We build warehouse trucks and sell them through dealers, who also service them.
Their customers in cable works want pallets moved between floor and conveyors without a driver, so we need a driverless pallet stacker.

1. Carry 1,600 kg at a load centre of 600 mm.
2. Take wooden pallets of 1,200 × 800 and 1,200 × 1,000 mm, with bottom boards, from the end or the long side. On the floor, the free space inside them runs from 22 to 100 mm high. A site changes pallet size rarely, so one person may reset the truck by hand.
3. Set pallets down at any height up to 1,500 mm, including existing conveyors at 570 mm. Lift the full load at 100 mm/s or more.
4. Travel laden at 1.2 m/s on level indoor concrete, and turn round within a circle of 3.3 m.
5. Stay within 2,200 mm long and 1,750 mm wide, and pass doors 2,050 mm high with the load lowered.
6. Weigh no more than 1,250 kg empty, for dealers' tail lifts, and be fit to sling from a crane.
7. Run on 24 V, for at least one hour of continuous laden travel between charges. It charges itself at existing docks, which touch its right side: plus 490 mm and minus 416 mm above the floor, with two pilot contacts midway.
8. Meet ISO 3691-4, with detection of people to PL d. A person must be able to stop it from either side and from the rear. A raised load must stay up when power fails.
9. Let dealers replace wearing parts with ordinary tools, and use bearings that they can buy anywhere.
10. We need 150 a year, at a middle price. We are a plate and welding shop with some turning and milling. The volume pays for no casting or injection dies, and our milling machines can't take a complete chassis.

The designer's answer:

**What the pallet allows**

From the long side, the bottom boards lie across the truck's path. Only something thin that hangs free can enter the 78 mm between board and deck. Forks 40 mm thick leave 19 mm above and below when centred by the lift. The load is 15.7 kN, 600 mm in front of the fork face.

| Question | Alternative | At the brief's limits | Result |
|---|---|---|---|
| What balances the load? | Counterweight | Front axle 100 behind the fork face: 1,600 kg × 700 mm. With the truck's mass centred 475 behind that axle, it needs 2,360 kg | Over 1,250 kg |
| | Support arms under the forks | They can't roll across the bottom boards from the long side | Fails |
| | Legs beside the pallet | 1,330 clear for 1,200 pallets | Chosen |
| How many mast stages? | One | To set a pallet down at 1,500, the fork tops must reach 1,600. The upper roller's centre is then at 2,014, and 42 of rail and a 40 top tie end at 2,096 | 46 mm too high for the door |
| | Two | Mast 1,375 high when lowered, 1,394 over its rod screws | Chosen |
| What drives it? | Two fixed driven wheels | Four supports on a stiff frame; a hollow unloads one | Loses grip |
| | One steered wheel | Three main supports | Chosen |

**Legs and floor**

Each leg is 110 × 70 × 8 hollow section and ends in two 80 mm rollers on a rocker. The load's centre lies 27 mm ahead of the rocker pivot, but the truck's own weight holds the rear down. With its 1,050 kg centred about 25 mm in front of the body, the rear carries (1,050 × 810 − 1,600 × 27) / 1,080 = 747 kg, or 7.3 kN. The legs carry the other 18.7 kN: 476 kg on each roller, which is rated at 750 kg. At the leg's root, 9.33 kN × 652 mm over a section modulus of 49,400 mm³ gives 123 MPa.

Two castors beside the drive wheel catch a lean. They are sprung at only 310 N each, so the drive wheel keeps 6.7 kN. Each has four 3 mm shims, and one comes out for every 3 mm that the drive tyre wears.

**One wheel that drives and steers**

The 230 mm wheel gets 108 Nm rated, which is 0.94 kN at the tyre. Rolling resistance, taken as 3 % of 26 kN, asks 0.78 kN. The 2,590 rpm motor and 22:1 gearbox give 1.42 m/s.

Steering to 90 degrees puts the turning centre between the load rollers. The bumper's far corner then sweeps a radius of 1.45 m. Even if all the tyre's grip acted at its edge, empty turning would ask 0.6 × 7.1 kN × 37.5 mm = 160 Nm. The 50:1 reducer and 4:1 gears give 216 Nm rated. A cam meets pegs at 95 degrees each way.

The slewing ring and steering motor need true seats, but the chassis won't go on our machines. A separate 25 mm drive plate is therefore bored in one set-up and screwed up under three welded pads. The wheel's load presses it against them.

**Lift**

Two plungers of 40 mm push the inner mast, and chains move the carriage twice as far: 800 mm of stroke gives 1,600 mm of lift. The force is 2 × (15.7 + about 1.5 kN of carriage and forks) + about 1.6 kN of inner mast = 36 kN, or 14.3 MPa. The pack gives 16 MPa, and its 10 L/min raises the forks at 133 mm/s. Spherical washers at both cylinder ends keep the mast's lean out of the rods.

Each chain carries 8.6 kN against a strength of 66.7 kN. The load's lever to the chains puts 15.7 kN × 724 / 334 / 2 = 17 kN on each carriage roller, and about 18 kN with the forks.

A fork blade sees 7.85 kN × 600 mm, about 185 MPa at its root with the sensor lead's groove counted. The forks lock by hand at outside widths of 320, 430, 540 and 650 mm; 540 suits an 800 pallet from the end.

**How the pieces are made**

At 150 a year, laser-cut plate and turned bar need no dies.

| Pieces | Material | Process |
|---|---|---|
| Base plates, walls, ties | S355 | Laser-cut, welded |
| Drive plate | S355 | Laser-cut, machined |
| Roof, skirt, console, head | S235 | Laser-cut; most folded |
| Legs | S355 section | Sawn, welded |
| Mast rails | S450 channel | Sawn, welded |
| Leg noses | S235 flat | Bent, reamed after welding |
| Cylinder tubes, heads, feet | S355 | Turned, welded |
| Rods; glands | Chromed shaft steel; cast iron | Turned |
| Steering ring; pinion | C45; 42CrMo4 | Turned, hobbed |
| Castor posts, axles, pins | C45 | Turned |
| Cover | ABS, 6 mm wall | Vacuum-formed, routed |
| Charging strips; insulator | Copper; phenolic laminate | Laser-cut; milled |

We buy the forks, drive unit, steering motor, mast rollers, castors, hydraulic pack, batteries, most of the electronics and the scanners. Load rollers run on 6204 bearings and chain pulleys on 6305.

**Leads that must move**

The motor's leads pass a cleat that turns with the motor, then hang in a loop to a fixed cleat. Their flexing never reaches the studs. The carriage's cable runs over a sheave beside a chain, and a sprung sleeve keeps it taut as the chain wears.

**Stopping and charging**

Scanners on both leg heels and in the skirt, a rubber bumper and three stop buttons feed a two-channel safety controller. A check valve and a seat valve hold the load without power, and each cylinder has a hose-burst valve.

The charging strips stand at the docks' heights, 93 mm inside the leg's outer face. A contactor keeps them dead until the pilot contacts meet.

**Assembly and service**

1. Weld and coat the frame, then bolt in the drive plate.
2. Fit rockers, steering, gearbox, motor and castors.
3. Stand the cylinders up, lower in the inner mast with its carriage by two eye bolts, and take these out.
4. Fit the hydraulic pack, contact block, electrical plate and sensor post.
5. Lower the two 29 kg battery modules along their tie rods; fit scanners, bumper and forks, and close the cover.

Brake, encoder and motor lift off upward under the electrical plate.

**Check against the brief**

- 1,600 kg at 600 mm: not shown. At 18 kN, and with steel's modulus taken as 210 GPa, the crowned rollers press the mast track to about 1,000 MPa. The rails are of S450, which yields at 430 MPa in this thickness and bears about 990; S355 yields at 345 MPa and would bear only about 790. The track therefore needs harder rails or larger rollers, and then a test. The fatigue of the welds at the legs' roots has still to be worked out.
- Pallets: met; 65 mm free on each side of a 1,200 pallet. From the long side, the forks reach 350 mm past an 800 pallet, which needs free space behind it.
- Height and lift speed: met by calculation. The fork tops reach 1,670 mm, which lifts a pallet's underside to 1,570, at 133 mm/s. At a conveyor, the legs reach 748 mm past the fork face, so its stand must leave them room beside or under it. To ask the buyer: do the existing conveyors leave it?
- Travel speed: 1.42 m/s by calculation; rolling resistance to be tested.
- Turning circle: met, 2.91 m. The paired rollers scrub as they turn, which costs tyre life.
- Size: met, 1,975 × 1,550 mm and 1,856 mm high.
- Mass: 1,050 kg estimated against 1,250; to be weighed. Two lugs almost over the centre of mass sling the truck; a straight pull of 5.2 kN on each puts about 13 MPa on its 15 mm plate beside the hole. The eye bolts lift only the inner mast and come out once it is in; otherwise someone might sling the whole truck by two eyes rated at 340 kg each.
- One hour of travel: 160 of 200 Ah at 111 A (78 for travel, 21 for steering, 12 for the controls) gives 1.4 h; to be tested.
- Docks: heights met; that their contacts reach 93 mm in over the leg is to be tested.
- ISO 3691-4 and PL d: missed as long as the heel scanners lack some of their fields; the rest is to be tested. A carried pallet hides the ground ahead of it from the heel scanners, so laden travel is body first, with forks first only at creep speed. That could still crush someone, so forks first the truck holds the pallet's underside at least 250 mm up, where the heel scanners, 186 mm high, see under it even when the full load bends the fork tips down by some 15 mm. Their fields for taking a pallet from the floor, for closing in on a conveyor and for lowering to the floor have to be worked out. So has a safe signal of the forks' height to switch them by, since the safety controller reads only the top of the stroke. Forks first, braking with a high load also takes weight off the drive wheel, so the truck travels with it low.
- Stop buttons: met, one on each side and one at the rear.
- Load held without power: met by the two valves.
- Service: missed. The load rollers' bearings are standard, but their axles are pressed into the rockers, and changing them takes a press. We therefore supply the rocker complete with its rollers as an exchange unit; its pins come out with a punch. Mast rollers and slewing ring come only from specialists, and the castor shims need regular attention. To ask the buyer: may mast rollers and slewing rings come from our own spares stock?
- Price: not costed.

**Open points, not yet in the model below**

- Release waits for: a mast track that bears its rollers, the fatigue sum for the leg welds, the costing, the heel scanners' missing fields with their height signal, and the answers on conveyors and the spares stock.

design.py (build123d, millimetres) builds the pieces and their assembly, and ends with product, the parts list, where each made piece names the folder of its shop programs. Its other words: bodies: what moves as one, the first standing still; joins: how the copies of a body hold; joints: a tree, each at 0 in the pose drawn; stops: copies that meet at the end of a range; couples: gears, screws, belts and cables; rolls: how it runs on the floor; springs: their two ends; cables: drawn only; order: each copy with the way it comes from, and how far; show: about six seconds of the product at work; along: threaded on before the wire is fixed; carries: the load of its use; yearly: how many are made in a year; spec: the ratings, loads, sizes and flows of such a product; drives: what moves each axis; tools: tool points with their payload. Part 1 of 6:

FILE: design.py
"""Driverless wide-leg pallet stacker, 1,600 kg at 600 mm, with a two-stage mast.

X points to the fork tips from the body's front face, Y to the left, Z up from the floor.
"""
import functools
import math

from build123d import *


SIDES = (-1, 1)  # right, left
UP, DOWN, FRONT, REAR, LEFT, RIGHT = (0, 0, 1), (0, 0, -1), (1, 0, 0), (-1, 0, 0), (0, 1, 0), (0, -1, 0)
CLEAR = {3: 3.4, 4: 4.5, 5: 5.5, 6: 6.6, 8: 9, 10: 11, 12: 13.5, 16: 17.5}  # ISO 273 medium
COUNTERBORE = {5: 9, 8: 15, 10: 18}
PITCH = {3: 0.5, 4: 0.7, 5: 0.8, 6: 1, 8: 1.25, 10: 1.5, 12: 1.75, 16: 2}
CAP_HEAD = {3: (5.5, 2.5), 4: (7, 3), 5: (8.5, 4), 6: (10, 5), 8: (13, 6), 10: (16, 8), 12: (18, 10)}  # ISO 4762: head, key
BUTTON_HEAD = {4: (7.6, 2.2, 2.5), 5: (9.5, 2.75, 3), 6: (10.5, 3.3, 4)}  # ISO 7380: head, height, key
SHEET, SHEET_R = 3, 3  # folded sheet, and its inside radius
LEAD_IN = 0.5
LIP = 0.4  # how far a seal's lip is pressed back
HOSE_HOLE, CABLE_HOLE, LEAD_HOLE, FLANGE_T = 32, 22, 14, 1.5  # holes that take a bushing, and its flange
KEY_W, KEY_L, KEY_HUB = 6, 18, 2.8  # DIN 6885 on 20 mm shafts
CLIP_T, CLIP_GROOVE = 1.2, (23.9, 1.3)  # DIN 471 on 25 mm pins
CLIP_LUG, CLIP_B, CLIP_WIDE, CLIP_GAP = 4.4, 3, 4, 4.2
PIN_D, PIN_PLAY, END_PLAY = 25, 0.04, 1  # END_PLAY: between a circlip and welded or bent walls
BEARING_GRIP = 0.012  # k5 on shafts, N7 in bores
CUT = Mode.SUBTRACT


# ---------------------------------------------------------------- features
def sin(angle):
    return math.sin(math.radians(angle))


def cos(angle):
    return math.cos(math.radians(angle))


def tan(angle):
    return math.tan(math.radians(angle))


def polar(radius, angles, centre=(0, 0)):
    return [(centre[0] + radius * cos(a), centre[1] + radius * sin(a)) for a in angles]


def grid(half_u, half_v, centre=(0, 0)):
    return [(centre[0] + i * half_u, centre[1] + j * half_v) for i in SIDES for j in SIDES]


def both_sides(half):
    """Corners on the left of the x axis, with their mirror images."""
    return [(x, -y) for x, y in half] + half[::-1]


def across(half):
    """Corners on one side of the second axis, with their mirror images."""
    return half + [(-u, v) for u, v in half[::-1]]


def block(x, y, z, mode=Mode.ADD):
    with Locations((sum(x) / 2, sum(y) / 2, sum(z) / 2)):
        Box(abs(x[1] - x[0]), abs(y[1] - y[0]), abs(z[1] - z[0]), mode=mode)


def rod(d, start, way, length, mode=Mode.ADD):
    with Locations(Plane(start, z_dir=way)):
        Cylinder(d / 2, length, align=(Align.CENTER, Align.CENTER, Align.MIN), mode=mode)


def disc(d, z0, z1, at=(0, 0), mode=Mode.ADD):
    rod(d, (*at, z0), UP, z1 - z0, mode)


def span(u, v, mode=Mode.ADD):
    with Locations((sum(u) / 2, sum(v) / 2)):
        Rectangle(abs(u[1] - u[0]), abs(v[1] - v[0]), mode=mode)


def holes(d, centres):
    with Locations(*centres):
        Circle(d / 2, mode=CUT)


def turned(profile, grooves=(), plane=Plane.XZ):
    """The section to revolve about Z, from corners (radius, z), less grooves (radius, radius, z, z)."""
    with BuildSketch(plane) as section:
        Polygon(*counter_clockwise(profile), align=None)
        for r0, r1, z0, z1 in grooves:
            span((r0, r1), (z0, z1), CUT)
    return section.sketch


def counter_clockwise(corners):
    area = sum(a[0] * b[1] - a[1] * b[0] for a, b in zip(corners, [*corners[1:], corners[0]]))
    return corners if area > 0 else corners[::-1]


def outline(corners, mode=Mode.ADD):
    return Polygon(*counter_clockwise(corners), align=None, mode=mode)


def drilled(d, start, way, depth):
    """A blind hole that ends in the drill's point."""
    rod(d, start, way, depth, CUT)
    with Locations(Plane(Vector(start) + Vector(way) * depth, z_dir=way)):
        Cone(d / 2, 0, d / 2 / tan(59), align=(Align.CENTER, Align.CENTER, Align.MIN), mode=CUT)


def tapped(size, start, way, depth):
    """A blind thread, drilled three pitches deeper."""
    drilled(round(size - PITCH[size] + 0.01, 1), start, way, depth + 3 * PITCH[size])
    rod(size, start, way, depth, CUT)


def lead_in(d, mouth, way):
    """Chamfers the mouth of a hole."""
    with Locations(Plane(mouth, z_dir=way)):
        Cone(d / 2 + LEAD_IN, d / 2, LEAD_IN, align=(Align.CENTER, Align.CENTER, Align.MIN), mode=CUT)


def lead_ins(d, centres, t):
    """Chamfers both mouths of holes through a plate."""
    for at in centres:
        lead_in(d, (*at, 0), UP)
        lead_in(d, (*at, t), DOWN)


def beside(line, gap):
    """The line of corners that runs this far to the left of a line."""
    ways = [(Vector(b) - Vector(a)).normalized() for a, b in zip(line, line[1:])]
    lefts = [Vector(-w.Y, w.X) for w in ways]
    pairs = zip([lefts[0], *lefts], [*lefts, lefts[-1]])
    return [tuple(Vector(p) + (a + b) * (gap / (1 + a.dot(b))))[:2] for p, (a, b) in zip(line, pairs)]


def folded(line, t=SHEET, r=SHEET_R):
    """The section of a sheet that is bent along a centre line, with inside radius r."""
    left, right = beside(line, t / 2), beside(line, -t / 2)
    with BuildSketch() as section:
        outline(left + right[::-1])
        for a, b, c, *corners in zip(line, line[1:], line[2:], left[1:], right[1:]):
            turns_left = (Vector(b) - Vector(a)).cross(Vector(c) - Vector(b)).Z > 0
            for corner, radius in zip(corners, (r, r + t) if turns_left else (r + t, r)):
                fillet(section.vertices().sort_by_distance((*corner, 0))[0], radius)
    return section.sketch


def box_section(w, h, wall):
    with BuildSketch() as section:
        RectangleRounded(w, h, 2 * wall)
        RectangleRounded(w - 2 * wall, h - 2 * wall, wall, mode=CUT)
    return section.sketch


def gear_outline(module, teeth, backlash):
    """Involute teeth of 20 degrees, one of them on +X."""
    pitch = module * teeth / 2
    base, root, tip = pitch * cos(20), pitch - 1.25 * module, pitch + module
    involute = lambda r: math.tan(math.acos(base / r)) - math.acos(base / r)
    half = lambda r: math.degrees((math.pi * module / 2 - backlash) / (2 * pitch) + involute(pitch) - involute(max(r, base)))
    radii = [max(base, root) + (tip - max(base, root)) * k / 4 for k in range(5)]
    point = lambda r, a: polar(r, [a])[0]
    with BuildSketch() as gear:
        with BuildLine():
            for mid in (360 / teeth * k for k in range(teeth)):
                for side in SIDES:
                    Spline(*[point(r, mid + side * half(r)) for r in radii])
                    if root < base:
                        Line(point(root, mid + side * half(root)), point(base, mid + side * half(base)))
                ThreePointArc(point(tip, mid - half(tip)), point(tip, mid), point(tip, mid + half(tip)))
                ThreePointArc(point(root, mid + half(root)), point(root, mid + 180 / teeth), point(root, mid + 360 / teeth - half(root)))
        make_face()
    return gear.sketch


def make_flat(length, width, t):
    """A plain rectangle of plate, from its corner."""
    with BuildPart() as flat:
        with BuildSketch():
            span((0, length), (0, width))
        extrude(amount=t)
    return flat.part


# ---------------------------------------------------------------- standard parts
def make_ring(bore, outside, width):
    """Washers, shims, spacers and bearing rings."""
    with BuildPart() as ring:
        disc(outside, 0, width)
        disc(bore, 0, width, mode=CUT)
    return ring.part


def make_bearing_ring(sizes, outer):
    bore, outside, width = sizes
    split = bore + 0.32 * (outside - bore)
    return make_ring(split + 0.1, outside, width) if outer else make_ring(bore, split, width)


@functools.cache
def make_screw(standard, d, length):
    with BuildPart() as screw:
        disc(d, -length, 0)
        if standard == "ISO4762":
            (head, key), top = CAP_HEAD[d], d
            disc(head, 0, top)
            chamfer(screw.edges().group_by(Axis.Z)[-1], d / 12)
        elif standard == "ISO7380":
            head, top, key = BUTTON_HEAD[d]
            revolve(turned([(0, 0), (head / 2, 0), (head / 2, 0.15 * top), (0.4 * head, 0.62 * top), (0.22 * head, top), (0, top)]), Axis.Z)
        elif standard == "ISO4026":
            top, key = 0, d / 2
        else:
            top, key = 0, 0.6 * d
            revolve(turned([(0, 0), (1.12 * d, 0), (d / 2, -0.62 * d), (0, -0.62 * d)]), Axis.Z)
        with BuildSketch(Plane.XY.offset(top)):
            RegularPolygon(key / 2, 6, major_radius=False)
        extrude(amount=-0.4 * d, mode=CUT)
    return screw.part


def make_nut(d, flats, height):
    with BuildPart() as nut:
        with BuildSketch():
            RegularPolygon(flats / 2, 6, major_radius=False)
            Circle(d / 2, mode=CUT)
        extrude(amount=height)
    return nut.part


def make_lock_nut(d, flats, body, height):
    """ISO 7040."""
    with BuildPart() as nut:
        add(make_nut(d, flats, body))
        revolve(turned([(d / 2, body), (0.47 * flats, body), (0.4 * flats, height), (d / 2, height)]), Axis.Z)
    return nut.part


def make_key():
    """Stands in a 20 mm shaft along Z, on its +Y side."""
    with BuildPart() as key:
        block((-KEY_W / 2, KEY_W / 2), (6.5, 6.5 + KEY_W), (0, KEY_L))
    return key.part


def key_seat(z):
    block((-KEY_W / 2, KEY_W / 2), (6.5, 12), (z, z + KEY_L), CUT)


def make_circlip():
    inner, hole_x = CLIP_GROOVE[0] / 2, (CLIP_GAP + CLIP_WIDE) / 2
    with BuildPart() as ring:
        with BuildSketch() as flat:
            with Locations((0, 0.2 * CLIP_B)):
                Circle(inner + 0.8 * CLIP_B)
            with Locations(*[(s * hole_x, -0.6 * inner) for s in SIDES]):
                Rectangle(CLIP_WIDE, inner + CLIP_LUG, align=(Align.CENTER, Align.MAX))
            Circle(inner + CLIP_LUG, mode=Mode.INTERSECT)
            Circle(inner, mode=CUT)
            Rectangle(CLIP_GAP, inner + 2 * CLIP_LUG, align=(Align.CENTER, Align.MAX), mode=CUT)
            fillet(flat.vertices(), 0.15 * CLIP_B)
            holes(2, [(s * hole_x, -math.sqrt((inner + CLIP_LUG - 2) ** 2 - hole_x**2)) for s in SIDES])
        extrude(amount=CLIP_T)
    return ring.part


# Grease nipple, DIN 71412 A
GREASE_NIPPLE_D = 6  # thread, major diameter
GREASE_NIPPLE_DEEP = 5.5  # length of the thread
GREASE_NIPPLE_AF = 7  # hexagon, across flats
GREASE_NIPPLE_BODY = 3  # height of the hexagon
GREASE_NIPPLE_ANGLE = 0  # the head's lean from the thread's axis
GREASE_NIPPLE_Z = 3  # height at which the head's axis leaves the thread's
GREASE_NIPPLE_OUT = 0  # along the head's axis to its foot
GREASE_NIPPLE_HEAD = 6.5  # diameter of the head's bead, which the coupler grips


def make_grease_nipple_nipple():
    lean = math.radians(GREASE_NIPPLE_ANGLE)
    along = (math.sin(lean), 0, math.cos(lean))
    with BuildPart() as nipple:
        Cylinder(GREASE_NIPPLE_D / 2, GREASE_NIPPLE_DEEP, align=(Align.CENTER, Align.CENTER, Align.MAX))
        chamfer(nipple.edges().group_by(Axis.Z)[0], 0.6)
        with BuildSketch():
            RegularPolygon(GREASE_NIPPLE_AF / 2, 6, major_radius=False, rotation=30)  # a flat faces +x
        extrude(amount=GREASE_NIPPLE_BODY)
        with BuildSketch(Plane(origin=(0, 0, GREASE_NIPPLE_Z), x_dir=(along[2], 0, -along[0]), z_dir=(0, -1, 0))):  # half the head
            f = GREASE_NIPPLE_OUT
            Polygon((0, 0), (3, 0), (3, f), (2.45, f + 1.4), (2.45, f + 2.8), (GREASE_NIPPLE_HEAD / 2, f + 3.8), (GREASE_NIPPLE_HEAD / 2, f + 4.9), (1.6, f + 7.5), (0, f + 7.5), align=None)
        revolve(axis=Axis((0, 0, GREASE_NIPPLE_Z), along))
        with Locations(Plane(origin=(0, 0, GREASE_NIPPLE_Z), x_dir=(along[2], 0, -along[0]), z_dir=along).offset(GREASE_NIPPLE_OUT + 7.5)):
            Cylinder(1, 1, mode=Mode.SUBTRACT)
            with Locations((0, 0, -0.9)):
                Sphere(0.9)  # the ball that closes it
        with Locations((0, 0, -GREASE_NIPPLE_DEEP)):
            Cylinder(1.25, GREASE_NIPPLE_DEEP + GREASE_NIPPLE_Z, align=(Align.CENTER, Align.CENTER, Align.MIN), mode=Mode.SUBTRACT)
    return nipple.part


# Slotted spring pin, ISO 8752
SPRING_PIN_D = 5  # nominal diameter: that of the drilled hole
SPRING_PIN_L = 40  # length
SPRING_PIN_WALL = 1  # wall thickness
SPRING_PIN_CHAMFER = 1  # length of the tapered ends
SPRING_PIN_SLOT = 0.6  # slot width, fitted


def make_spring_pin_pin():
    with BuildPart() as pin:
        with Locations((0, 0, -SPRING_PIN_L / 2)):
            Cylinder(SPRING_PIN_D / 2, SPRING_PIN_L)
            chamfer(pin.edges().filter_by(GeomType.CIRCLE), SPRING_PIN_CHAMFER, 0.5 * SPRING_PIN_WALL)
            Cylinder(SPRING_PIN_D / 2 - SPRING_PIN_WALL, SPRING_PIN_L, mode=Mode.SUBTRACT)
        with Locations((0, -SPRING_PIN_D / 2, -SPRING_PIN_L / 2)):
            Box(SPRING_PIN_SLOT, SPRING_PIN_D, SPRING_PIN_L, mode=Mode.SUBTRACT)
    return pin.part


# Split pin, ISO 1234
SPLIT_PIN_OPENED_D = 2.8  # diameter over both legs
SPLIT_PIN_OPENED_L = 20  # length from the eye's foot to the end of the short leg
SPLIT_PIN_OPENED_C = 5.6  # width of the eye
SPLIT_PIN_OPENED_B = 6.4  # height of the eye
SPLIT_PIN_OPENED_A = 3.2  # the long leg beyond the short one
SPLIT_PIN_OPENED_PIN = 12  # diameter of the pin or bolt that it goes through
SPLIT_PIN_OPENED_OPEN = 60  # angle by which each leg is bent


def make_split_pin_opened_pin():
    gap = 0.01 * SPLIT_PIN_OPENED_D  # half the play between the legs
    r = (SPLIT_PIN_OPENED_C - SPLIT_PIN_OPENED_D) / 2 + gap  # inside of the eye
    h = SPLIT_PIN_OPENED_B - SPLIT_PIN_OPENED_C / 2  # its centre
    r_foot = (h * h + gap * gap - r * r) / (2 * (r - gap))
    x, z = (r_foot + gap) * r / (r_foot + r), r_foot * h / (r_foot + r)
    with BuildPart() as pin:
        for side, length in ((1, SPLIT_PIN_OPENED_L + SPLIT_PIN_OPENED_A), (-1, SPLIT_PIN_OPENED_L)):
            with BuildSketch() as section:  # half-round wire, the flat inside
                Circle(SPLIT_PIN_OPENED_D / 2)
                with Locations((side * (gap - SPLIT_PIN_OPENED_D), 0)):
                    Rectangle(2 * SPLIT_PIN_OPENED_D, 2 * SPLIT_PIN_OPENED_D, mode=Mode.SUBTRACT)
            bend, turn = SPLIT_PIN_OPENED_D, math.radians(SPLIT_PIN_OPENED_OPEN)
            x_bent, z_bent = side * (gap + bend - bend * math.cos(turn)), -SPLIT_PIN_OPENED_PIN - bend * math.sin(turn)
            tail = length - SPLIT_PIN_OPENED_PIN - bend * turn
            with BuildLine(Plane.XZ) as leg:
                Line((side * gap, 0), (side * gap, -SPLIT_PIN_OPENED_PIN))
                TangentArc((side * gap, -SPLIT_PIN_OPENED_PIN), (x_bent, z_bent), tangent=(0, -1))
                Line((x_bent, z_bent), (x_bent + side * tail * math.sin(turn), z_bent - tail * math.cos(turn)))
            sweep(section.sketch, path=leg.line)
        with BuildLine(Plane.XZ) as eye_line:
            foot = TangentArc((-gap, 0), (-x, z), tangent=(0, 1))
            eye = TangentArc((-x, z), (x, z), tangent=foot % 1)
            TangentArc((x, z), (gap, 0), tangent=eye % 1)
        sweep(section.sketch, path=eye_line.line)
    return pin.part


def make_bushing(hole, bore, length, flange):
    """Cable bushings and screw sleeves; Z = 0 is the underside of the flange."""
    with BuildPart() as bushing:
        revolve(turned([(bore / 2, -length), (hole / 2 - 0.3, -length), (hole / 2, 0.6 - length), (hole / 2, 0), (flange / 2, 0), (flange / 2, FLANGE_T), (bore / 2, FLANGE_T)]), Axis.Z)
    return bushing.part


# ---------------------------------------------------------------- chassis
GROUND, DECK = 30, 100  # underside and top of legs and cross arms
STEER_X = -245  # the steering axis
BASE_X, BASE_T, BASE_NOTCH = (-215, 183), 15, 195
ROOT_R, ROOT_TIP = 40, 3  # the base plates run out along the legs in this radius, ground smooth with the weld
LEG_W, LEG_WALL, LEG_Y = 110, 8, 720
LEG_X, LEG_CAP, LEG_TIP = (-212, 690), 10, 1010
NOSE_PLATE_T, WELD_BEVEL = 20, 7  # between leg and nose; the welds fill its bevels
BASE_HALF = LEG_Y - LEG_W / 2
WEB_H, WEB_INNER = DECK - GROUND - 2 * BASE_T, 200
NOSE_T, NOSE_R, NOSE_ANGLE, NOSE_TAPER = 10, 15, 25, 60
NOSE_HALF = (LEG_W - NOSE_T) / 2
NOSE_LINE = both_sides([(LEG_X[1] + NOSE_PLATE_T, NOSE_HALF), (LEG_TIP - NOSE_T / 2 - NOSE_TAPER, NOSE_HALF), (LEG_TIP - NOSE_T / 2, NOSE_HALF - NOSE_TAPER * tan(NOSE_ANGLE))])
ROCKER_X, ROCKER_Z = 835, (GROUND + DECK) / 2
HEEL_X, HEEL_SCREW = -162, 43  # scanner on each leg's heel
HEEL_CABLE_Y = (630, 395)  # its cable's way into the cross arm and out of it
BODY_HALF, SIDE_T, WALL_T = 438, 8, 10
INNER_HALF = BODY_HALF - SIDE_T
SIDE_REAR, SIDE_LOW, SIDE_TOP = -315, 1200, 1250
# Each wall stands on a cross web inside the base, and hooks down behind it, so that no weld ends on the deck: a rated pallet adds 60 MPa at the heel's foot
SIDE_HEEL, CROSS_WEB_X = -275, (BASE_X[0] + BASE_T, BASE_X[1] - BASE_T)
CROSS_WEB_TABS, SLOT_PLAY = [(-140, -100), (-60, -20)], 0.2  # welded in slots of both base plates, and ground flush
ROOF_X, ROOF_Z, ROOF_T, ROOF_R, ROOF_BEVEL = -110, 1292, 6, 8, 38
ROOF_LINE = beside(across([(BODY_HALF, ROOF_Z - ROOF_BEVEL), (BODY_HALF - ROOF_BEVEL, ROOF_Z)]), ROOF_T / 2)
SKIRT_X, SKIRT_HALF, SKIRT_CORNER, SKIRT_END = -488, 522, 112, -240
SKIRT_T, SKIRT_R, SKIRT_TOP, SKIRT_DECK_T = 8, 10, 240, 12
SKIRT_FACE = [(SKIRT_END, -SKIRT_HALF), (SKIRT_X + SKIRT_CORNER, -SKIRT_HALF), (SKIRT_X, SKIRT_CORNER - SKIRT_HALF),
              (SKIRT_X, SKIRT_HALF - SKIRT_CORNER), (SKIRT_X + SKIRT_CORNER, SKIRT_HALF), (SKIRT_END, SKIRT_HALF)]
SKIRT_LINE = beside(SKIRT_FACE, -SKIRT_T / 2)
SKIRT_H = SKIRT_TOP - SKIRT_DECK_T - GROUND
LEDGE_W, LEDGE_T, LEDGE_Z, CARRIER_Z = 35, 25, 95, 45
BUMPER_W, BUMPER_Z, BUMPER_R = 40, (30, 86), 150
BUMPER_MID = CARRIER_Z + LEDGE_T / 2
BUMPER_RAIL_T, BUMPER_SINK = 7, 13.8
BUMPER_RAIL = [(0, 3, 18), (3, BUMPER_RAIL_T, 22)]  # neck and head of its rail: from and to outside the carrier, height
BUMPER_SCREWS = [((SKIRT_X - LEDGE_W, y), REAR) for y in (-330, 0, 330)] + [((SKIRT_END - 60, s * (SKIRT_HALF + LEDGE_W)), (0, s, 0)) for s in SIDES]
HOOD_HALF, HOOD_L, HOOD_TOP, HOOD_DROP = 55, 42, 212, 34  # the hood ends behind the whole travel of the bumper
HOOD_LINE = across([(HOOD_HALF - SHEET / 2, -HOOD_DROP), (HOOD_HALF - SHEET / 2, -SHEET / 2)])
REAR_SCANNER_OUT, REAR_SCANNER_SCREWS = 6, [(s * 17, -12) for s in SIDES]
REAR_SCANNER_WINDOW = (76, 89)  # the scanner stands back into the skirt
SCANNER_PLUG = (0, 42, 24)  # the end of a scanner's plug
BUMPER_CABLE = (60, 79)  # y, z
SIDE_STOP = (-200, 940)  # x, z
STOP_SCREWS = [(u, 62) for u in (-24, 24)]
SIDE_PROJECTOR, PROJECTOR_SCREW = (-62, 1156), 17  # x and z of its pivot
ISOLATOR, CHARGE_SOCKET = (-195, 1085), (-95, 1060)  # x and z on the left wall
WALL_UNIT_HOLE, WALL_UNIT_SCREWS, WALL_UNIT_T, WALL_UNIT_DEPTH = 48, grid(28, 28), 5, 48
INTERLOCK_PLUG = (0, -14, -WALL_UNIT_DEPTH - 6)  # on the back of the charging socket
SPEAKER, SPEAKER_SCREW, SPEAKER_T = (-95, 900), 31, 9
NECK, NECK_SCREWS = (-132, 463), (42, 48)  # where the contact block's neck meets the right wall
PACK_X, PACK_Y, PACK_Z, PACK_SCREWS = -95, 325, 725, (85, 20)  # hydraulic pack's manifold
CYLINDER_Y, HOSE_Z = 376, 385
TRAILING_Y, TRAILING_LOOP, SWITCH_Y = -158, 70, 50
WALL_CABLES = [(TRAILING_Y - TRAILING_LOOP, 880), (SWITCH_Y, 966)]  # y, z: carriage, top switch
WALL_HOSES = [(s * CYLINDER_Y, HOSE_Z) for s in SIDES]
POST_X, POST_HALF, POST_SCREWS = (-106, -26), 110, (26, 128)
POST_MID = sum(POST_X) / 2
POST_WAY = (130, 50)  # cable way under and over the post
# The battery is two modules of 29 kg, one on the other. Each is hoisted plumb along four tie rods, by eyes that lie beside console and head,
# and is low enough to go out rearward between the electrical plate and the console
BATTERY_X, BATTERY_Y, BATTERY_Z, BATTERY_H = (-246, -116), (-360, 190), 820, 185
BATTERY_TOP, TIE_ROD_L, TIE_ROD_IN = BATTERY_Z + 2 * BATTERY_H, 400, 16
BATTERY_FOOT, GUSSET_T = 20, 15
TIE_ROD_X = (BATTERY_X[0] + 18, BATTERY_X[1] - 18)
GUSSET_Y = (BATTERY_Y[0] - BATTERY_FOOT, BATTERY_Y[1] + BATTERY_FOOT)
TIE_RODS = [(x, y) for x in TIE_ROD_X for y in GUSSET_Y]
TAB = (28, 40, 10)  # lugs that carry the electrical plate


def make_base_plate():
    """Top and bottom skin of the box that joins the legs; the drive unit swings in its notch."""
    with BuildPart() as plate:
        with BuildSketch():
            span(BASE_X, (-BASE_HALF, BASE_HALF))
            root_x, root_y = BASE_X[1] + ROOT_R, BASE_HALF - ROOT_TIP - ROOT_R
            for s in SIDES:
                span((BASE_X[1], root_x), (s * root_y, s * BASE_HALF))
                holes(2 * ROOT_R, [(root_x, s * root_y)])
            holes(2 * BASE_NOTCH, [(STEER_X, 0)])
            holes(4, [(WIRE_X, 0)])
            holes(CABLE_HOLE, [(HEEL_X, s * y) for s in SIDES for y in HEEL_CABLE_Y])
            for s in SIDES:
                for rear, front in CROSS_WEB_TABS:
                    span((rear - SLOT_PLAY, front + SLOT_PLAY), (s * (BODY_HALF - BASE_T - SLOT_PLAY), s * (BODY_HALF + SLOT_PLAY)), CUT)
        extrude(amount=BASE_T)
    return plate.part


def make_front_web():
    return make_flat(2 * BASE_HALF, WEB_H, BASE_T)


def make_rear_web():
    return make_flat(BASE_HALF - WEB_INNER, WEB_H, BASE_T)


def make_cross_web():
    """Under each side wall; the heel scanner's cable passes through it."""
    with BuildPart() as web:
        with BuildSketch():
            span(CROSS_WEB_X, (GROUND + BASE_T, DECK - BASE_T))
            for tab in CROSS_WEB_TABS:
                span(tab, (GROUND, DECK))
            holes(CABLE_HOLE, [(HEEL_X, ROCKER_Z)])
        extrude(amount=BASE_T)
        lead_ins(CABLE_HOLE, [(HEEL_X, ROCKER_Z)], BASE_T)
    return web.part


def make_leg():
    with BuildPart() as leg:
        extrude(Plane.YZ * box_section(LEG_W, DECK - GROUND, LEG_WALL), amount=LEG_X[1] - LEG_X[0])
        for s in SIDES:
            rod(5, (HEEL_X - LEG_X[0] + s * HEEL_SCREW, 0, (DECK - GROUND) / 2), DOWN, LEG_WALL, CUT)
    return leg.part


def make_leg_cap():
    with BuildPart() as cap:
        with BuildSketch():
            RectangleRounded(LEG_W, DECK - GROUND, 5)
        extrude(amount=LEG_CAP)
    return cap.part


def make_nose_plate():
    """Bevelled for full-penetration welds: all round toward the leg, at Z = 0, and on both sides toward the nose."""
    with BuildPart() as plate:
        with BuildSketch():
            Rectangle(LEG_W, DECK - GROUND)
        extrude(amount=NOSE_PLATE_T)
        chamfer(plate.edges().group_by(Axis.Z)[0], WELD_BEVEL)
        chamfer(plate.edges().group_by(Axis.Z)[-1].filter_by(Axis.Y), WELD_BEVEL)
    return plate.part


def make_leg_nose():
    """The open, pointed frame round a leg's two rollers."""
    with BuildPart() as nose:
        extrude(folded(NOSE_LINE, NOSE_T, NOSE_R), amount=(DECK - GROUND) / 2, both=True)
        rod(PIN_D, (ROCKER_X, -LEG_W, 0), LEFT, 2 * LEG_W, CUT)
        disc(SPRING_PIN_D, -DECK, DECK, (ROCKER_X, NOSE_HALF), CUT)
        for s in SIDES:
            lead_in(PIN_D, (ROCKER_X, s * LEG_W / 2, 0), (0, -s, 0))
    return nose.part


def make_front_wall():
    with BuildPart() as wall:
        with BuildSketch():
            under = beside(ROOF_LINE, ROOF_T / 2)
            shoulder = (INNER_HALF, under[0][1] + under[0][0] - INNER_HALF)
            outline(across([(INNER_HALF, DECK), shoulder, under[1]]))
            fillet(vertices().group_by(Axis.Y)[-1], ROOF_R)
            holes(CABLE_HOLE, WALL_CABLES)
            holes(HOSE_HOLE, WALL_HOSES)
            holes(8, grid(*PACK_SCREWS, (PACK_Y, PACK_Z)))
        extrude(amount=WALL_T)
    return wall.part


def make_side_wall(right):
    """The right wall also carries the speaker and the contact block, the left one the battery isolator and the socket for charging by hand."""
    with BuildPart() as wall:
        with BuildSketch():
            outline([(0, DECK), (0, SIDE_TOP), (ROOF_X, SIDE_TOP), (ROOF_X - 15, SIDE_LOW), (SIDE_REAR, SIDE_LOW - 20), (SIDE_REAR, DECK),
                     (SIDE_HEEL, GROUND), (BASE_X[0], GROUND), (BASE_X[0], DECK)])
            holes(6, [(COVER_SCREW_X, z) for z in COVER_SCREW_Z])
            holes(5, [(SIDE_STOP[0] + u, SIDE_STOP[1] + v) for u, v in STOP_SCREWS])
            holes(5, [(SIDE_PROJECTOR[0] + s * PROJECTOR_SCREW, SIDE_PROJECTOR[1]) for s in SIDES])
            holes(CABLE_HOLE, [SIDE_STOP])
            holes(LEAD_HOLE, [SIDE_PROJECTOR])
            if right:
                holes(9, [SPEAKER, *polar(19, range(0, 360, 60), SPEAKER)])
                holes(CLEAR[4], grid(SPEAKER_SCREW, SPEAKER_SCREW, SPEAKER))
                holes(CLEAR[8], grid(*NECK_SCREWS, NECK))
                holes(NECK_WAY, [NECK])
            else:
                holes(WALL_UNIT_HOLE, [ISOLATOR, CHARGE_SOCKET])
                holes(5, [(x + u, z + v) for x, z in (ISOLATOR, CHARGE_SOCKET) for u, v in WALL_UNIT_SCREWS])
        extrude(amount=SIDE_T)
    return wall.part


def make_roof():
    """Z runs from its rear edge to the front."""
    with BuildPart() as roof:
        extrude(folded(ROOF_LINE, ROOF_T, ROOF_R), amount=-ROOF_X)
        with BuildSketch(Plane.XZ.offset(-ROOF_Z)):
            with Locations((0, POST_MID - ROOF_X)):
                SlotOverall(*POST_WAY)
                with Locations(*grid(*POST_SCREWS[::-1])):
                    Circle(CLEAR[8] / 2)
        extrude(amount=ROOF_T, mode=CUT)
    return roof.part


def skirt_plan(out):
    """All that lies within this distance outside the skirt's face."""
    with BuildSketch() as plan:
        outline(beside(SKIRT_FACE, out))
        fillet(plan.vertices().filter_by(lambda v: v.X < SKIRT_END - 1), SKIRT_R + SKIRT_T + out / 2)
    return plan.sketch


def make_skirt():
    with BuildPart() as skirt:
        extrude(folded(SKIRT_LINE, SKIRT_T, SKIRT_R), amount=SKIRT_H)
        with BuildSketch(Plane.YZ.offset(SKIRT_X)):
            middle = HOOD_TOP - SHEET + 1 - REAR_SCANNER_WINDOW[1] / 2
            with Locations((0, middle - GROUND)):
                RectangleRounded(*REAR_SCANNER_WINDOW, 2)
            with Locations((BUMPER_CABLE[0], BUMPER_CABLE[1] - GROUND)):
                Circle(LEAD_HOLE / 2)
        extrude(amount=SKIRT_T, mode=CUT)
    return skirt.part


def make_skirt_end():
    return make_flat(SKIRT_HALF - SKIRT_T - BODY_HALF, SKIRT_H, SKIRT_T)


def make_skirt_deck():
    """The top of the skirt, on which the cover's foot stands."""
    with BuildPart() as deck:
        with BuildSketch():
            add(skirt_plan(0))
            outline(both_sides([(0, BODY_HALF), (SIDE_REAR, BODY_HALF), (SIDE_REAR, INNER_HALF - 5), (-360, INNER_HALF - 5), (-452, 333)]), CUT)
        extrude(amount=SKIRT_DECK_T)
    return deck.part


def make_ledge(carrier=False):
    """The step round the skirt; a second one below it carries the bumper."""
    with BuildPart() as ledge:
        with BuildSketch():
            add(skirt_plan(LEDGE_W))
            add(skirt_plan(0), mode=CUT)
        extrude(amount=LEDGE_T)
        for at, way in BUMPER_SCREWS * carrier:
            tapped(6, (*at, LEDGE_T / 2), -Vector(way), 15)
    return ledge.part


def skirt_band(inner, outer):
    """A band round the bumper's carrier, at the height of its screws."""
    with BuildSketch(Plane.XY.offset(BUMPER_MID)) as band:
        add(skirt_plan(LEDGE_W + outer))
        add(skirt_plan(LEDGE_W + inner), mode=CUT)
    return band.sketch


def make_bumper_rail():
    """Screwed to the carrier; the safety edge clips over its head."""
    with BuildPart() as rail:
        for inner, outer, height in BUMPER_RAIL:
            extrude(skirt_band(inner, outer), amount=height / 2, both=True)
        for at, way in BUMPER_SCREWS:
            with Locations(Plane(Vector(*at, BUMPER_MID) + Vector(way) * BUMPER_RAIL_T, z_dir=way)):
                CounterSinkHole(CLEAR[6] / 2, BUMPER_SINK / 2, BUMPER_RAIL_T, 90)
    return rail.part


def make_bumper():
    """Rubber safety edge with its sealed contact strip, formed to the skirt."""
    with BuildPart() as bumper:
        with BuildSketch(Plane.XY.offset(BUMPER_Z[0])):
            outline(beside(SKIRT_FACE, LEDGE_W + BUMPER_W))
            fillet(vertices().filter_by(lambda v: v.X < SKIRT_END - 1), BUMPER_R)
        extrude(amount=BUMPER_Z[1] - BUMPER_Z[0])
        fillet(bumper.edges().filter_by(Plane.XY).filter_by(lambda e: e.center().X < SKIRT_END - 1), 18)
        extrude(skirt_plan(LEDGE_W), amount=DECK, mode=CUT)
        for inner, outer, height in BUMPER_RAIL:
            extrude(skirt_band(inner, outer), amount=height / 2, both=True, mode=CUT)
    return bumper.part


def make_scanner_hood():
    """Z runs from the skirt to the rear."""
    with BuildPart() as hood:
        extrude(folded(HOOD_LINE), amount=HOOD_L)
        for u, v in REAR_SCANNER_SCREWS:
            rod(CLEAR[4], (u, 0, REAR_SCANNER_OUT - v), RIGHT, SHEET, CUT)
    return hood.part


def make_gusset():
    """A bracket under each end of the battery."""
    with BuildPart() as gusset:
        with BuildSketch():
            outline([(-WALL_T, 0), (BATTERY_X[0], 0), (BATTERY_X[0], -40), (-WALL_T, -130)])
        extrude(amount=GUSSET_T)
        for x in TIE_ROD_X:
            tapped(8, (x, 0, GUSSET_T / 2), RIGHT, 18)
    return gusset.part


def make_tab():
    with BuildPart() as tab:
        with BuildSketch():
            RectangleRounded(*TAB[:2], 2)
            holes(8, [(0, 0)])
        extrude(amount=TAB[2])
    return tab.part


# ---------------------------------------------------------------- load rollers
ROLLER_D, ROLLER_W, ROLLER_HALF = 80, 70, 65  # and half their distance
ROLLER_BEARING = (20, 47, 14)  # 6204
ROCKER_T, SHIM_T = 8, 1
ROCKER_DROP = ROCKER_Z - ROLLER_D / 2
ROCKER_AXLES = [(s * ROLLER_HALF, -ROCKER_DROP) for s in SIDES]
AXLE_HALF = ROLLER_W / 2 + SHIM_T + ROCKER_T
AXLE_R, AXLE_SHOULDER = (ROLLER_BEARING[0] + BEARING_GRIP) / 2, ROLLER_W / 2 - ROLLER_BEARING[2]
AXLE_END, AXLE_PRESS = 16, 0.04  # H7/u6 in the rockers
AXLE_END_R, AXLE_STEP = (AXLE_END + AXLE_PRESS) / 2, AXLE_HALF - ROCKER_T
AXLE_PROFILE = both_sides([(0, AXLE_HALF), (AXLE_END_R - LEAD_IN, AXLE_HALF), (AXLE_END_R, AXLE_HALF - LEAD_IN), (AXLE_END_R, AXLE_STEP), (AXLE_R - LEAD_IN, AXLE_STEP),
                           (AXLE_R, AXLE_STEP - LEAD_IN), (AXLE_R, AXLE_SHOULDER), (13, AXLE_SHOULDER)])
PIN_R = (PIN_D - PIN_PLAY) / 2
# A hub between the rockers turns on two greased bushes, at 8 MPa; grease fed between them drives dirt out at their ends
PIVOT_BUSH, HUB_D, HUB_END, HUB_PRESS = (PIN_D, 28, 25), 40, 34, 0.06  # H7/u6 in the rockers
HUB_BORE_R, HUB_END_R = PIVOT_BUSH[1] / 2, (HUB_END + HUB_PRESS) / 2
HUB_PROFILE = both_sides([(HUB_BORE_R, AXLE_HALF - LEAD_IN), (HUB_BORE_R + LEAD_IN, AXLE_HALF), (HUB_END_R - LEAD_IN, AXLE_HALF), (HUB_END_R, AXLE_HALF - LEAD_IN), (HUB_END_R, AXLE_STEP), (HUB_D / 2, AXLE_STEP)])
ROCKER_PIN_HALF = LEG_W / 2 - 0.2  # flush with the leg; a spring pin locks it in the nose's inner wall, and is driven out downward
ROCKER_PIN_PLAY = 0.09  # the rockers' grip on the hub closes the bushes' outer ends by half of this
ROCKER_PIN_R = (PIN_D - ROCKER_PIN_PLAY) / 2
ROCKER_PIN_PROFILE = both_sides([(0, ROCKER_PIN_HALF), (ROCKER_PIN_R - LEAD_IN, ROCKER_PIN_HALF), (ROCKER_PIN_R, ROCKER_PIN_HALF - LEAD_IN)])


def make_rocker():
    with BuildPart() as rocker:
        with BuildSketch():
            outline(across([(ROLLER_HALF + 19, -ROCKER_DROP - 18), (ROLLER_HALF + 19, -ROCKER_DROP + 18), (18, 27)]))
            fillet(vertices(), 16)
            holes(HUB_END, [(0, 0)])
            holes(AXLE_END, ROCKER_AXLES)
        extrude(amount=ROCKER_T)
        lead_ins(HUB_END, [(0, 0)], ROCKER_T)
        lead_ins(AXLE_END, ROCKER_AXLES, ROCKER_T)
    return rocker.part


def make_roller_axle():
    with BuildPart() as axle:
        revolve(turned(AXLE_PROFILE), Axis.Z)
    return axle.part


def make_rocker_hub():
    with BuildPart() as hub:
        revolve(turned(HUB_PROFILE), Axis.Z)
        rod(GREASE_NIPPLE_D, (0, 0, 0), LEFT, HUB_D, CUT)
    return hub.part


def make_pivot_bush():
    """Z runs from its outer end into the hub."""
    with BuildPart() as bush:
        add(make_ring(*PIVOT_BUSH))
        chamfer(bush.edges().filter_by(GeomType.CIRCLE).group_by(SortBy.RADIUS)[-1], LEAD_IN)
    return bush.part


def make_rocker_pin():
    """Z points out of the truck."""
    with BuildPart() as pin:
        revolve(turned(ROCKER_PIN_PROFILE), Axis.Z)
        rod(SPRING_PIN_D, (0, -PIN_D, -NOSE_HALF), LEFT, 2 * PIN_D, CUT)
    return pin.part


def make_load_roller():
    seat, half = (ROLLER_BEARING[1] - BEARING_GRIP) / 2, ROLLER_W / 2
    with BuildPart() as roller:
        revolve(turned(both_sides([(20.5, AXLE_SHOULDER), (seat, AXLE_SHOULDER), (seat, half - LEAD_IN), (seat + LEAD_IN, half), (ROLLER_D / 2 - 2, half), (ROLLER_D / 2, half - 2)])), Axis.Z)
    return roller.part


# ---------------------------------------------------------------- steered drive unit
WHEEL_D, WHEEL_W, WHEEL_RIM = 230, 75, 190
AXLE_Z = WHEEL_D / 2
TYRE_SEAT = [(WHEEL_RIM / 2 + r, y) for r, y in ((0, -WHEEL_W / 2), (0, -8), (4, -8), (4, 8), (0, 8), (0, WHEEL_W / 2))]  # the tyre is cast over a rib
WHEEL_WEB, OUTPUT_D, OUTPUT_FACE = (10, 22), 50, 40  # along y
WHEEL_BOLTS = polar(42, range(90, 450, 72))
SPUR_RATIO, BEVEL_RATIO = 4, 5.5
LAYSHAFT_Y, SPUR_Z = 85, (249, 267)
OUTPUT_BEARING, OUTPUT_BEARING_Y = (50, 80, 20), (51, 124)
GEAR_Z, GEAR_B, GEAR_HUB, GEAR_FLANGE_T = 290, 22, 24, 15
MODULE, GEAR_TEETH, PINION_TEETH, BACKLASH = 3, 96, 24, 0.15
STEER_DISTANCE, STEER_ANGLE = MODULE * (GEAR_TEETH + PINION_TEETH) / 2, 240
STEER_AT = polar(STEER_DISTANCE, [STEER_ANGLE], (STEER_X, 0))[0]
SLEW_D, SLEW_OD, SLEW_B, SLEW_TRACK, SLEW_ROLLER = 160, 295, 35, 227.5, 10  # bolted crossed roller bearing
SLEW_INNER, SLEW_OUTER, SLEW_SINK = polar(92, range(0, 360, 30)), polar(135, range(15, 360, 30)), 11
SLEW_Z, SLEW_SEAT, SLEW_RECESS, SLEW_CLEAR = GEAR_Z + GEAR_HUB, SLEW_OD + 0.2, 4, 242
PLATE_Z, PLATE_T, PLATE_REAR = SLEW_Z + SLEW_B - SLEW_RECESS, 25, -425
PLATE_TOP = PLATE_Z + PLATE_T
PAD, PAD_SCREW, PAD_OUT, PLATE_ROOM = (100, 45, 20), 30, 25, 2  # the wheel's load presses the drive plate up against three welded pads
PADS = [(-255, -INNER_HALF, 0), (-255, INNER_HALF, 180), (-WALL_T, 0, 90)]  # x and y on the wall, and how it is turned
PAD_HOLES = [(s * PAD_SCREW, PAD_OUT) for s in SIDES]
GEARBOX_NECK, NECK_TOP = 150, PLATE_TOP + 4
GEARBOX_SCREWS = polar(122, (30, 150, 210, 250, 290, 330))
ADAPTER_D, ADAPTER_T, ADAPTER_SINK, ADAPTER_SCREWS, MOTOR_SCREWS = 200, 16, 9, polar(64, range(0, 360, 60)), polar(89, range(45, 360, 90))
MOTOR_Z, MOTOR_D, MOTOR_L, MOTOR_FLANGE_T, MOTOR_PILOT = NECK_TOP + ADAPTER_T, 150, 230, 14, 100
MOTOR_BEARING, MOTOR_BEARING_Z, MOTOR_CORE = (25, 52, 15), (6, 209), (50, 180)
MOTOR_SHAFT, MOTOR_KEY_Z = 20, (-42, MOTOR_L + 10)
MOTOR_STUDS = [(-MOTOR_D / 2 - 22, y, 200) for y in (-20, 0, 20)]
TERMINAL_REAR, TERMINAL_Z, TERMINAL_SCREW, TERMINAL_TAP = -MOTOR_D / 2 - 40, (150, 190), 10, 12  # the motor's terminal box, and two M5 holes in its rear face
TERMINAL_MID, TERMINAL_PEG, TERMINAL_PEG_D, TERMINAL_PEG_PLAY = sum(TERMINAL_Z) / 2, 25, 5, 0.4  # two pegs beside them locate the cleat's bracket
# A cleat turns with the motor and grips its leads, so that their flexing never reaches the studs; it leans outward, so that their loop always opens away from the brake.
MOTOR_CLEAT, MOTOR_CLEAT_SCREW, MOTOR_CLEAT_WAY, MOTOR_CLEAT_UP = (84, 20, 20), 33, 9.2, 15  # MOTOR_CLEAT_UP: along the bracket's arm, from its knee
CLEAT_LEAN, CLEAT_KNEE, CLEAT_ARM = 20, 228, MOTOR_CLEAT_UP + MOTOR_CLEAT[1] / 2
CLEAT_BRACKET_LINE = beside([(TERMINAL_REAR, TERMINAL_Z[0]), (TERMINAL_REAR, CLEAT_KNEE), *polar(CLEAT_ARM, [90 + CLEAT_LEAN], (TERMINAL_REAR, CLEAT_KNEE))], SHEET / 2)
CLEAT_SEAT = polar(MOTOR_CLEAT_UP, [90 + CLEAT_LEAN], (TERMINAL_REAR, CLEAT_KNEE))[0]
BRAKE_D, BRAKE_L, BRAKE_FLANGE, BRAKE_DISC, BRAKE_SCREWS = 128, 57.4, 9, 9, polar(56, (90, 210, 330))
BRAKE_GAP, BRAKE_YOKE_Z = 0.3, (22, 36)  # the gap when released; the yoke of its hand release
ENCODER_PLATE, ENCODER_H, ENCODER_HUB, ENCODER_SCREW_Z = 2, 30, 40, 35
REDUCER_NOSE, REDUCER_FLANGE_T, REDUCER_SCREWS = 60, 12, polar(45, range(45, 360, 90))
PINION_Z, PINION_B = GEAR_Z - 1, GEAR_B + 2
KEYWAY_R = 0.5  # keeps the pinion from cracking in the quench
GEAR_R, PINION_R = MODULE * (GEAR_TEETH / 2 + 1), MODULE * (PINION_TEETH / 2 + 1)
GEAR_PROFILE = [(GEARBOX_NECK / 2 + LEAD_IN, 0), (GEAR_R, 0), (GEAR_R, GEAR_B), (106, GEAR_B), (106, GEAR_HUB), (SLEW_D / 2 - 0.02, GEAR_HUB),
                (SLEW_D / 2 - 0.02, GEAR_HUB + 4.5), (SLEW_D / 2 - LEAD_IN, GEAR_HUB + 5), (GEARBOX_NECK / 2, GEAR_HUB + 5), (GEARBOX_NECK / 2, LEAD_IN)]
PINION_PROFILE = [(10 + LEAD_IN, 0), (PINION_R, 0), (PINION_R, PINION_B), (10 + LEAD_IN, PINION_B), (10, PINION_B - LEAD_IN), (10, LEAD_IN)]
ADAPTER_PROFILE = [(MOTOR_PILOT / 2 + LEAD_IN, 0), (ADAPTER_D / 2 - 1, 0), (ADAPTER_D / 2, 1), (ADAPTER_D / 2, ADAPTER_T - 1), (ADAPTER_D / 2 - 1, ADAPTER_T),
                   (MOTOR_PILOT / 2 + LEAD_IN, ADAPTER_T), (MOTOR_PILOT / 2, ADAPTER_T - LEAD_IN), (MOTOR_PILOT / 2, LEAD_IN)]
STEER_END, CAM_T, CAM_HALF, CAM_REACH = 95, 8, 15, 180  # the cam's finger meets a peg 5 degrees past the controller's limits
PEG_D, PEG_L, PEG_R = 25, 44, 170
PEG_ANGLE = STEER_END + math.degrees(math.asin((CAM_HALF + PEG_D / 2) / PEG_R))
PEGS = polar(PEG_R, (90 - PEG_ANGLE, 90 + PEG_ANGLE), (STEER_X, 0))

HOME_SWITCH, HOME_SWITCH_H, HOME_SWITCH_SCREW = (STEER_X, 168), 30, 20  # under the finger when the wheel runs straight
# The drive wheel and the two rockers carry the truck; the castors only follow the floor on light springs, and catch a lean on their stops.
CASTOR_X, CASTOR_Y, CASTOR_POST_Y, CASTOR_TRAVEL, CASTOR_DROOP = -325, 322, 30, 12, 8
CASTOR_D, CASTOR_W, CASTOR_H, CASTOR_TRAIL, CASTOR_HUB, CASTOR_SCREWS = 125, 50, 155, 38, 56, grid(40, 30)
CASTOR_PLATE, CASTOR_T = (100, 85), 5
CASTOR_SHIMS, CASTOR_SHIM_T = 4, 3  # one comes out of each castor for every 3 that the drive tyre wears, which gives the castor its travel back
CASTOR_PACK = CASTOR_SHIMS * CASTOR_SHIM_T
CARRIER_T, CASTOR_PILOT, CASTOR_PRESS = 15, 24, 0.06  # H7/u7, for the posts in the carrier and the sleeves in the drive plate
BUSH = (25, 32, 25, 39, 3.5)  # bore, outside, length, flange and its thickness
POST_Z = CASTOR_H + CASTOR_PACK + CARRIER_T
CASTOR_SLEEVE_Z, CASTOR_SLEEVE_D, CASTOR_SLEEVE_BORE, CASTOR_SEAT = (208, 412), 44, 30, 40  # a bush at each end, so that the post can't cock
CASTOR_SLEEVE_L, CASTOR_SHOULDER = CASTOR_SLEEVE_Z[1] - CASTOR_SLEEVE_Z[0], PLATE_Z - CASTOR_SLEEVE_Z[0]
BUSH_R, BUSH_DEPTH, CASTOR_SEAT_R, CASTOR_PILOT_R = BUSH[1] / 2, BUSH[2] - 2, (CASTOR_SEAT + CASTOR_PRESS) / 2, (CASTOR_PILOT + CASTOR_PRESS) / 2
CASTOR_SLEEVE_PROFILE = [(BUSH_R + LEAD_IN, 0), (CASTOR_SLEEVE_D / 2 - 1, 0), (CASTOR_SLEEVE_D / 2, 1), (CASTOR_SLEEVE_D / 2, CASTOR_SHOULDER), (CASTOR_SEAT_R, CASTOR_SHOULDER),
                         (CASTOR_SEAT_R, CASTOR_SHOULDER + PLATE_T), (CASTOR_SEAT / 2 - 0.25, CASTOR_SHOULDER + PLATE_T + 2), (CASTOR_SEAT / 2 - 0.25, CASTOR_SLEEVE_L),
                         (BUSH_R + LEAD_IN, CASTOR_SLEEVE_L), (BUSH_R, CASTOR_SLEEVE_L - LEAD_IN), (BUSH_R, CASTOR_SLEEVE_L - BUSH_DEPTH), (CASTOR_SLEEVE_BORE / 2, CASTOR_SLEEVE_L - BUSH_DEPTH),
                         (CASTOR_SLEEVE_BORE / 2, BUSH_DEPTH), (BUSH_R, BUSH_DEPTH), (BUSH_R, LEAD_IN)]
CASTOR_POST_L, CASTOR_POST_STEP = CASTOR_SLEEVE_Z[1] + BUSH[4] + CASTOR_DROOP - POST_Z, CASTOR_SLEEVE_Z[0] - BUSH[4] - CASTOR_TRAVEL - POST_Z
CASTOR_POST_R = (BUSH[0] - 0.2) / 2  # two posts side by side need this play
CASTOR_POST_PROFILE = [(0, 1 - CARRIER_T), (CASTOR_PILOT_R - LEAD_IN, 1 - CARRIER_T), (CASTOR_PILOT_R, 2 - CARRIER_T), (CASTOR_PILOT_R, 0), (17, 0), (17, CASTOR_POST_STEP),
                       (CASTOR_POST_R, CASTOR_POST_STEP), (CASTOR_POST_R, CASTOR_POST_L - 1), (CASTOR_POST_R - 1, CASTOR_POST_L), (0, CASTOR_POST_L)]
SPRING_D, SPRING_WIRE, SPRING_COILS, SPRING_L, SPRING_FREE = 54, 4, 9, PLATE_Z - POST_Z, 230  # 310 N on each castor on a level floor, 370 at its stop
CLAMP_HOLES = grid(165, 240, (-215, 0))  # hold the drive plate while it is bored
CASTOR_POSTS = [(CASTOR_X, s * CASTOR_Y + k * CASTOR_POST_Y) for s in SIDES for k in SIDES]


def make_drive_plate():
    """Bolted into the welded frame, so that its seats stay as they were machined."""
    side = INNER_HALF - PLATE_ROOM
    with BuildPart() as plate:
        with BuildSketch():
            outline(both_sides([(-WALL_T - PLATE_ROOM, side), (SIDE_REAR, side), (-365, INNER_HALF - 15), (PLATE_REAR, 350)]))
            holes(SLEW_CLEAR, [(STEER_X, 0)])
            holes(CLEAR[10], [(STEER_X + x, y) for x, y in SLEW_OUTER])
            holes(REDUCER_NOSE, [STEER_AT])
            holes(CASTOR_SEAT, CASTOR_POSTS)
            holes(CLEAR[8], CLAMP_HOLES)
            holes(CABLE_HOLE, [(HEEL_X, s * HEEL_CABLE_Y[1]) for s in SIDES])
            holes(12, PEGS + [(x + u * cos(turn) - v * sin(turn), y + u * sin(turn) + v * cos(turn)) for x, y, turn in PADS for u, v in PAD_HOLES])
        extrude(amount=PLATE_T)
        disc(SLEW_SEAT, 0, SLEW_RECESS, (STEER_X, 0), CUT)
        for d, at in [(SLEW_SEAT, (STEER_X, 0))] + [(CASTOR_SEAT, at) for at in CASTOR_POSTS]:
            lead_in(d, (*at, 0), UP)
        lead_in(REDUCER_NOSE, (*STEER_AT, PLATE_T), DOWN)
        for x, y in polar(45, range(STEER_ANGLE + 45, STEER_ANGLE + 360, 90), STEER_AT):
            tapped(6, (x, y, PLATE_T), DOWN, 15)
        for s in SIDES:
            tapped(4, (HOME_SWITCH[0] + s * HOME_SWITCH_SCREW, HOME_SWITCH[1], PLATE_T), DOWN, 11)
    return plate.part


def make_plate_pad():
    """Y runs away from its wall."""
    with BuildPart() as pad:
        with BuildSketch():
            span((-PAD[0] / 2, PAD[0] / 2), (0, PAD[1]))
            fillet(vertices().group_by(Axis.Y)[-1], 10)
            holes(CLEAR[12], PAD_HOLES)
        extrude(amount=PAD[2])
    return pad.part


def make_slew_ring(outer):
    r, mid = SLEW_TRACK / 2 + (0.25 if outer else -0.25), SLEW_B / 2
    rim = (SLEW_OD if outer else SLEW_D) / 2
    with BuildPart() as ring:
        revolve(turned([(rim, 0), (r, 0), (r, mid - SLEW_ROLLER), (r + SLEW_ROLLER + (0 if outer else 0.25), mid), (r, mid + SLEW_ROLLER), (r, SLEW_B), (rim, SLEW_B)]), Axis.Z)
        for at in SLEW_OUTER if outer else SLEW_INNER:
            disc(10, 0, SLEW_B, at, CUT)
    return ring.part


def make_steering_cam():
    """Lies on the traction motor's flange; its finger ends the steering's travel and trips the home switch."""
    with BuildPart() as cam:
        with BuildSketch():
            outline(across([(CAM_HALF, CAM_REACH), (CAM_HALF, CAM_REACH - 35), (82, 66), (50, 38)]))
            fillet(vertices(), 6)
            holes(MOTOR_D + 4, [(0, 0)])
            holes(CLEAR[8], MOTOR_SCREWS[:2])
        extrude(amount=CAM_T)
    return cam.part


def make_home_switch():
    """It looks up; its lead leaves along +Y."""
    with BuildPart() as switch:
        with BuildSketch():
            RectangleRounded(2 * HOME_SWITCH_SCREW + 12, 20, 3)
            holes(CLEAR[4], [(s * HOME_SWITCH_SCREW, 0) for s in SIDES])
        extrude(amount=4)
        block((-13, 13), (-13, 24), (0, HOME_SWITCH_H))
    return switch.part


def make_steering_gear():
    with BuildPart() as gear:
        revolve(turned(GEAR_PROFILE), Axis.Z)
        extrude(gear_outline(MODULE, GEAR_TEETH, BACKLASH), amount=GEAR_B + 10, mode=Mode.INTERSECT)
        with BuildSketch():
            with Locations(*SLEW_INNER):
                Circle(CLEAR[10] / 2)
            with Locations(*GEARBOX_SCREWS):
                Circle(5)
        extrude(amount=GEAR_HUB, mode=CUT)
        with BuildSketch():
            with Locations(*SLEW_INNER):
                Circle(COUNTERBORE[10] / 2)
        extrude(amount=SLEW_SINK, mode=CUT)
    return gear.part


def make_steering_pinion():
    with BuildPart() as pinion:
        revolve(turned(PINION_PROFILE), Axis.Z)
        extrude(gear_outline(MODULE, PINION_TEETH, BACKLASH), amount=PINION_B, mode=Mode.INTERSECT)
        with BuildSketch():
            span((0, 10 + KEY_HUB), (-KEY_W / 2, KEY_W / 2))
            fillet(vertices().group_by(Axis.X)[-1], KEYWAY_R)
        extrude(amount=PINION_B, mode=CUT)
    return pinion.part


def make_steering_motor():
    """Servo motor, safe absolute encoder and planetary reducer; Z = 0 is the flange's seat."""
    with BuildPart() as case:
        with BuildSketch():
            RectangleRounded(80, 80, 8)
            holes(CLEAR[6], REDUCER_SCREWS)
        extrude(amount=REDUCER_FLANGE_T)
        disc(REDUCER_NOSE - 0.04, PINION_Z + PINION_B + 3 - PLATE_TOP, 0)
        disc(66, REDUCER_FLANGE_T, 85)
        with BuildSketch(Plane.XY.offset(85)):
            RectangleRounded(60, 60, 10)
        extrude(amount=100)
        disc(54, 185, 215)
        disc(16, 215, 225)
        rod(12, (25, 0, 200), FRONT, 12)
        disc(26.1, -70, -10, mode=CUT)
    return case.part
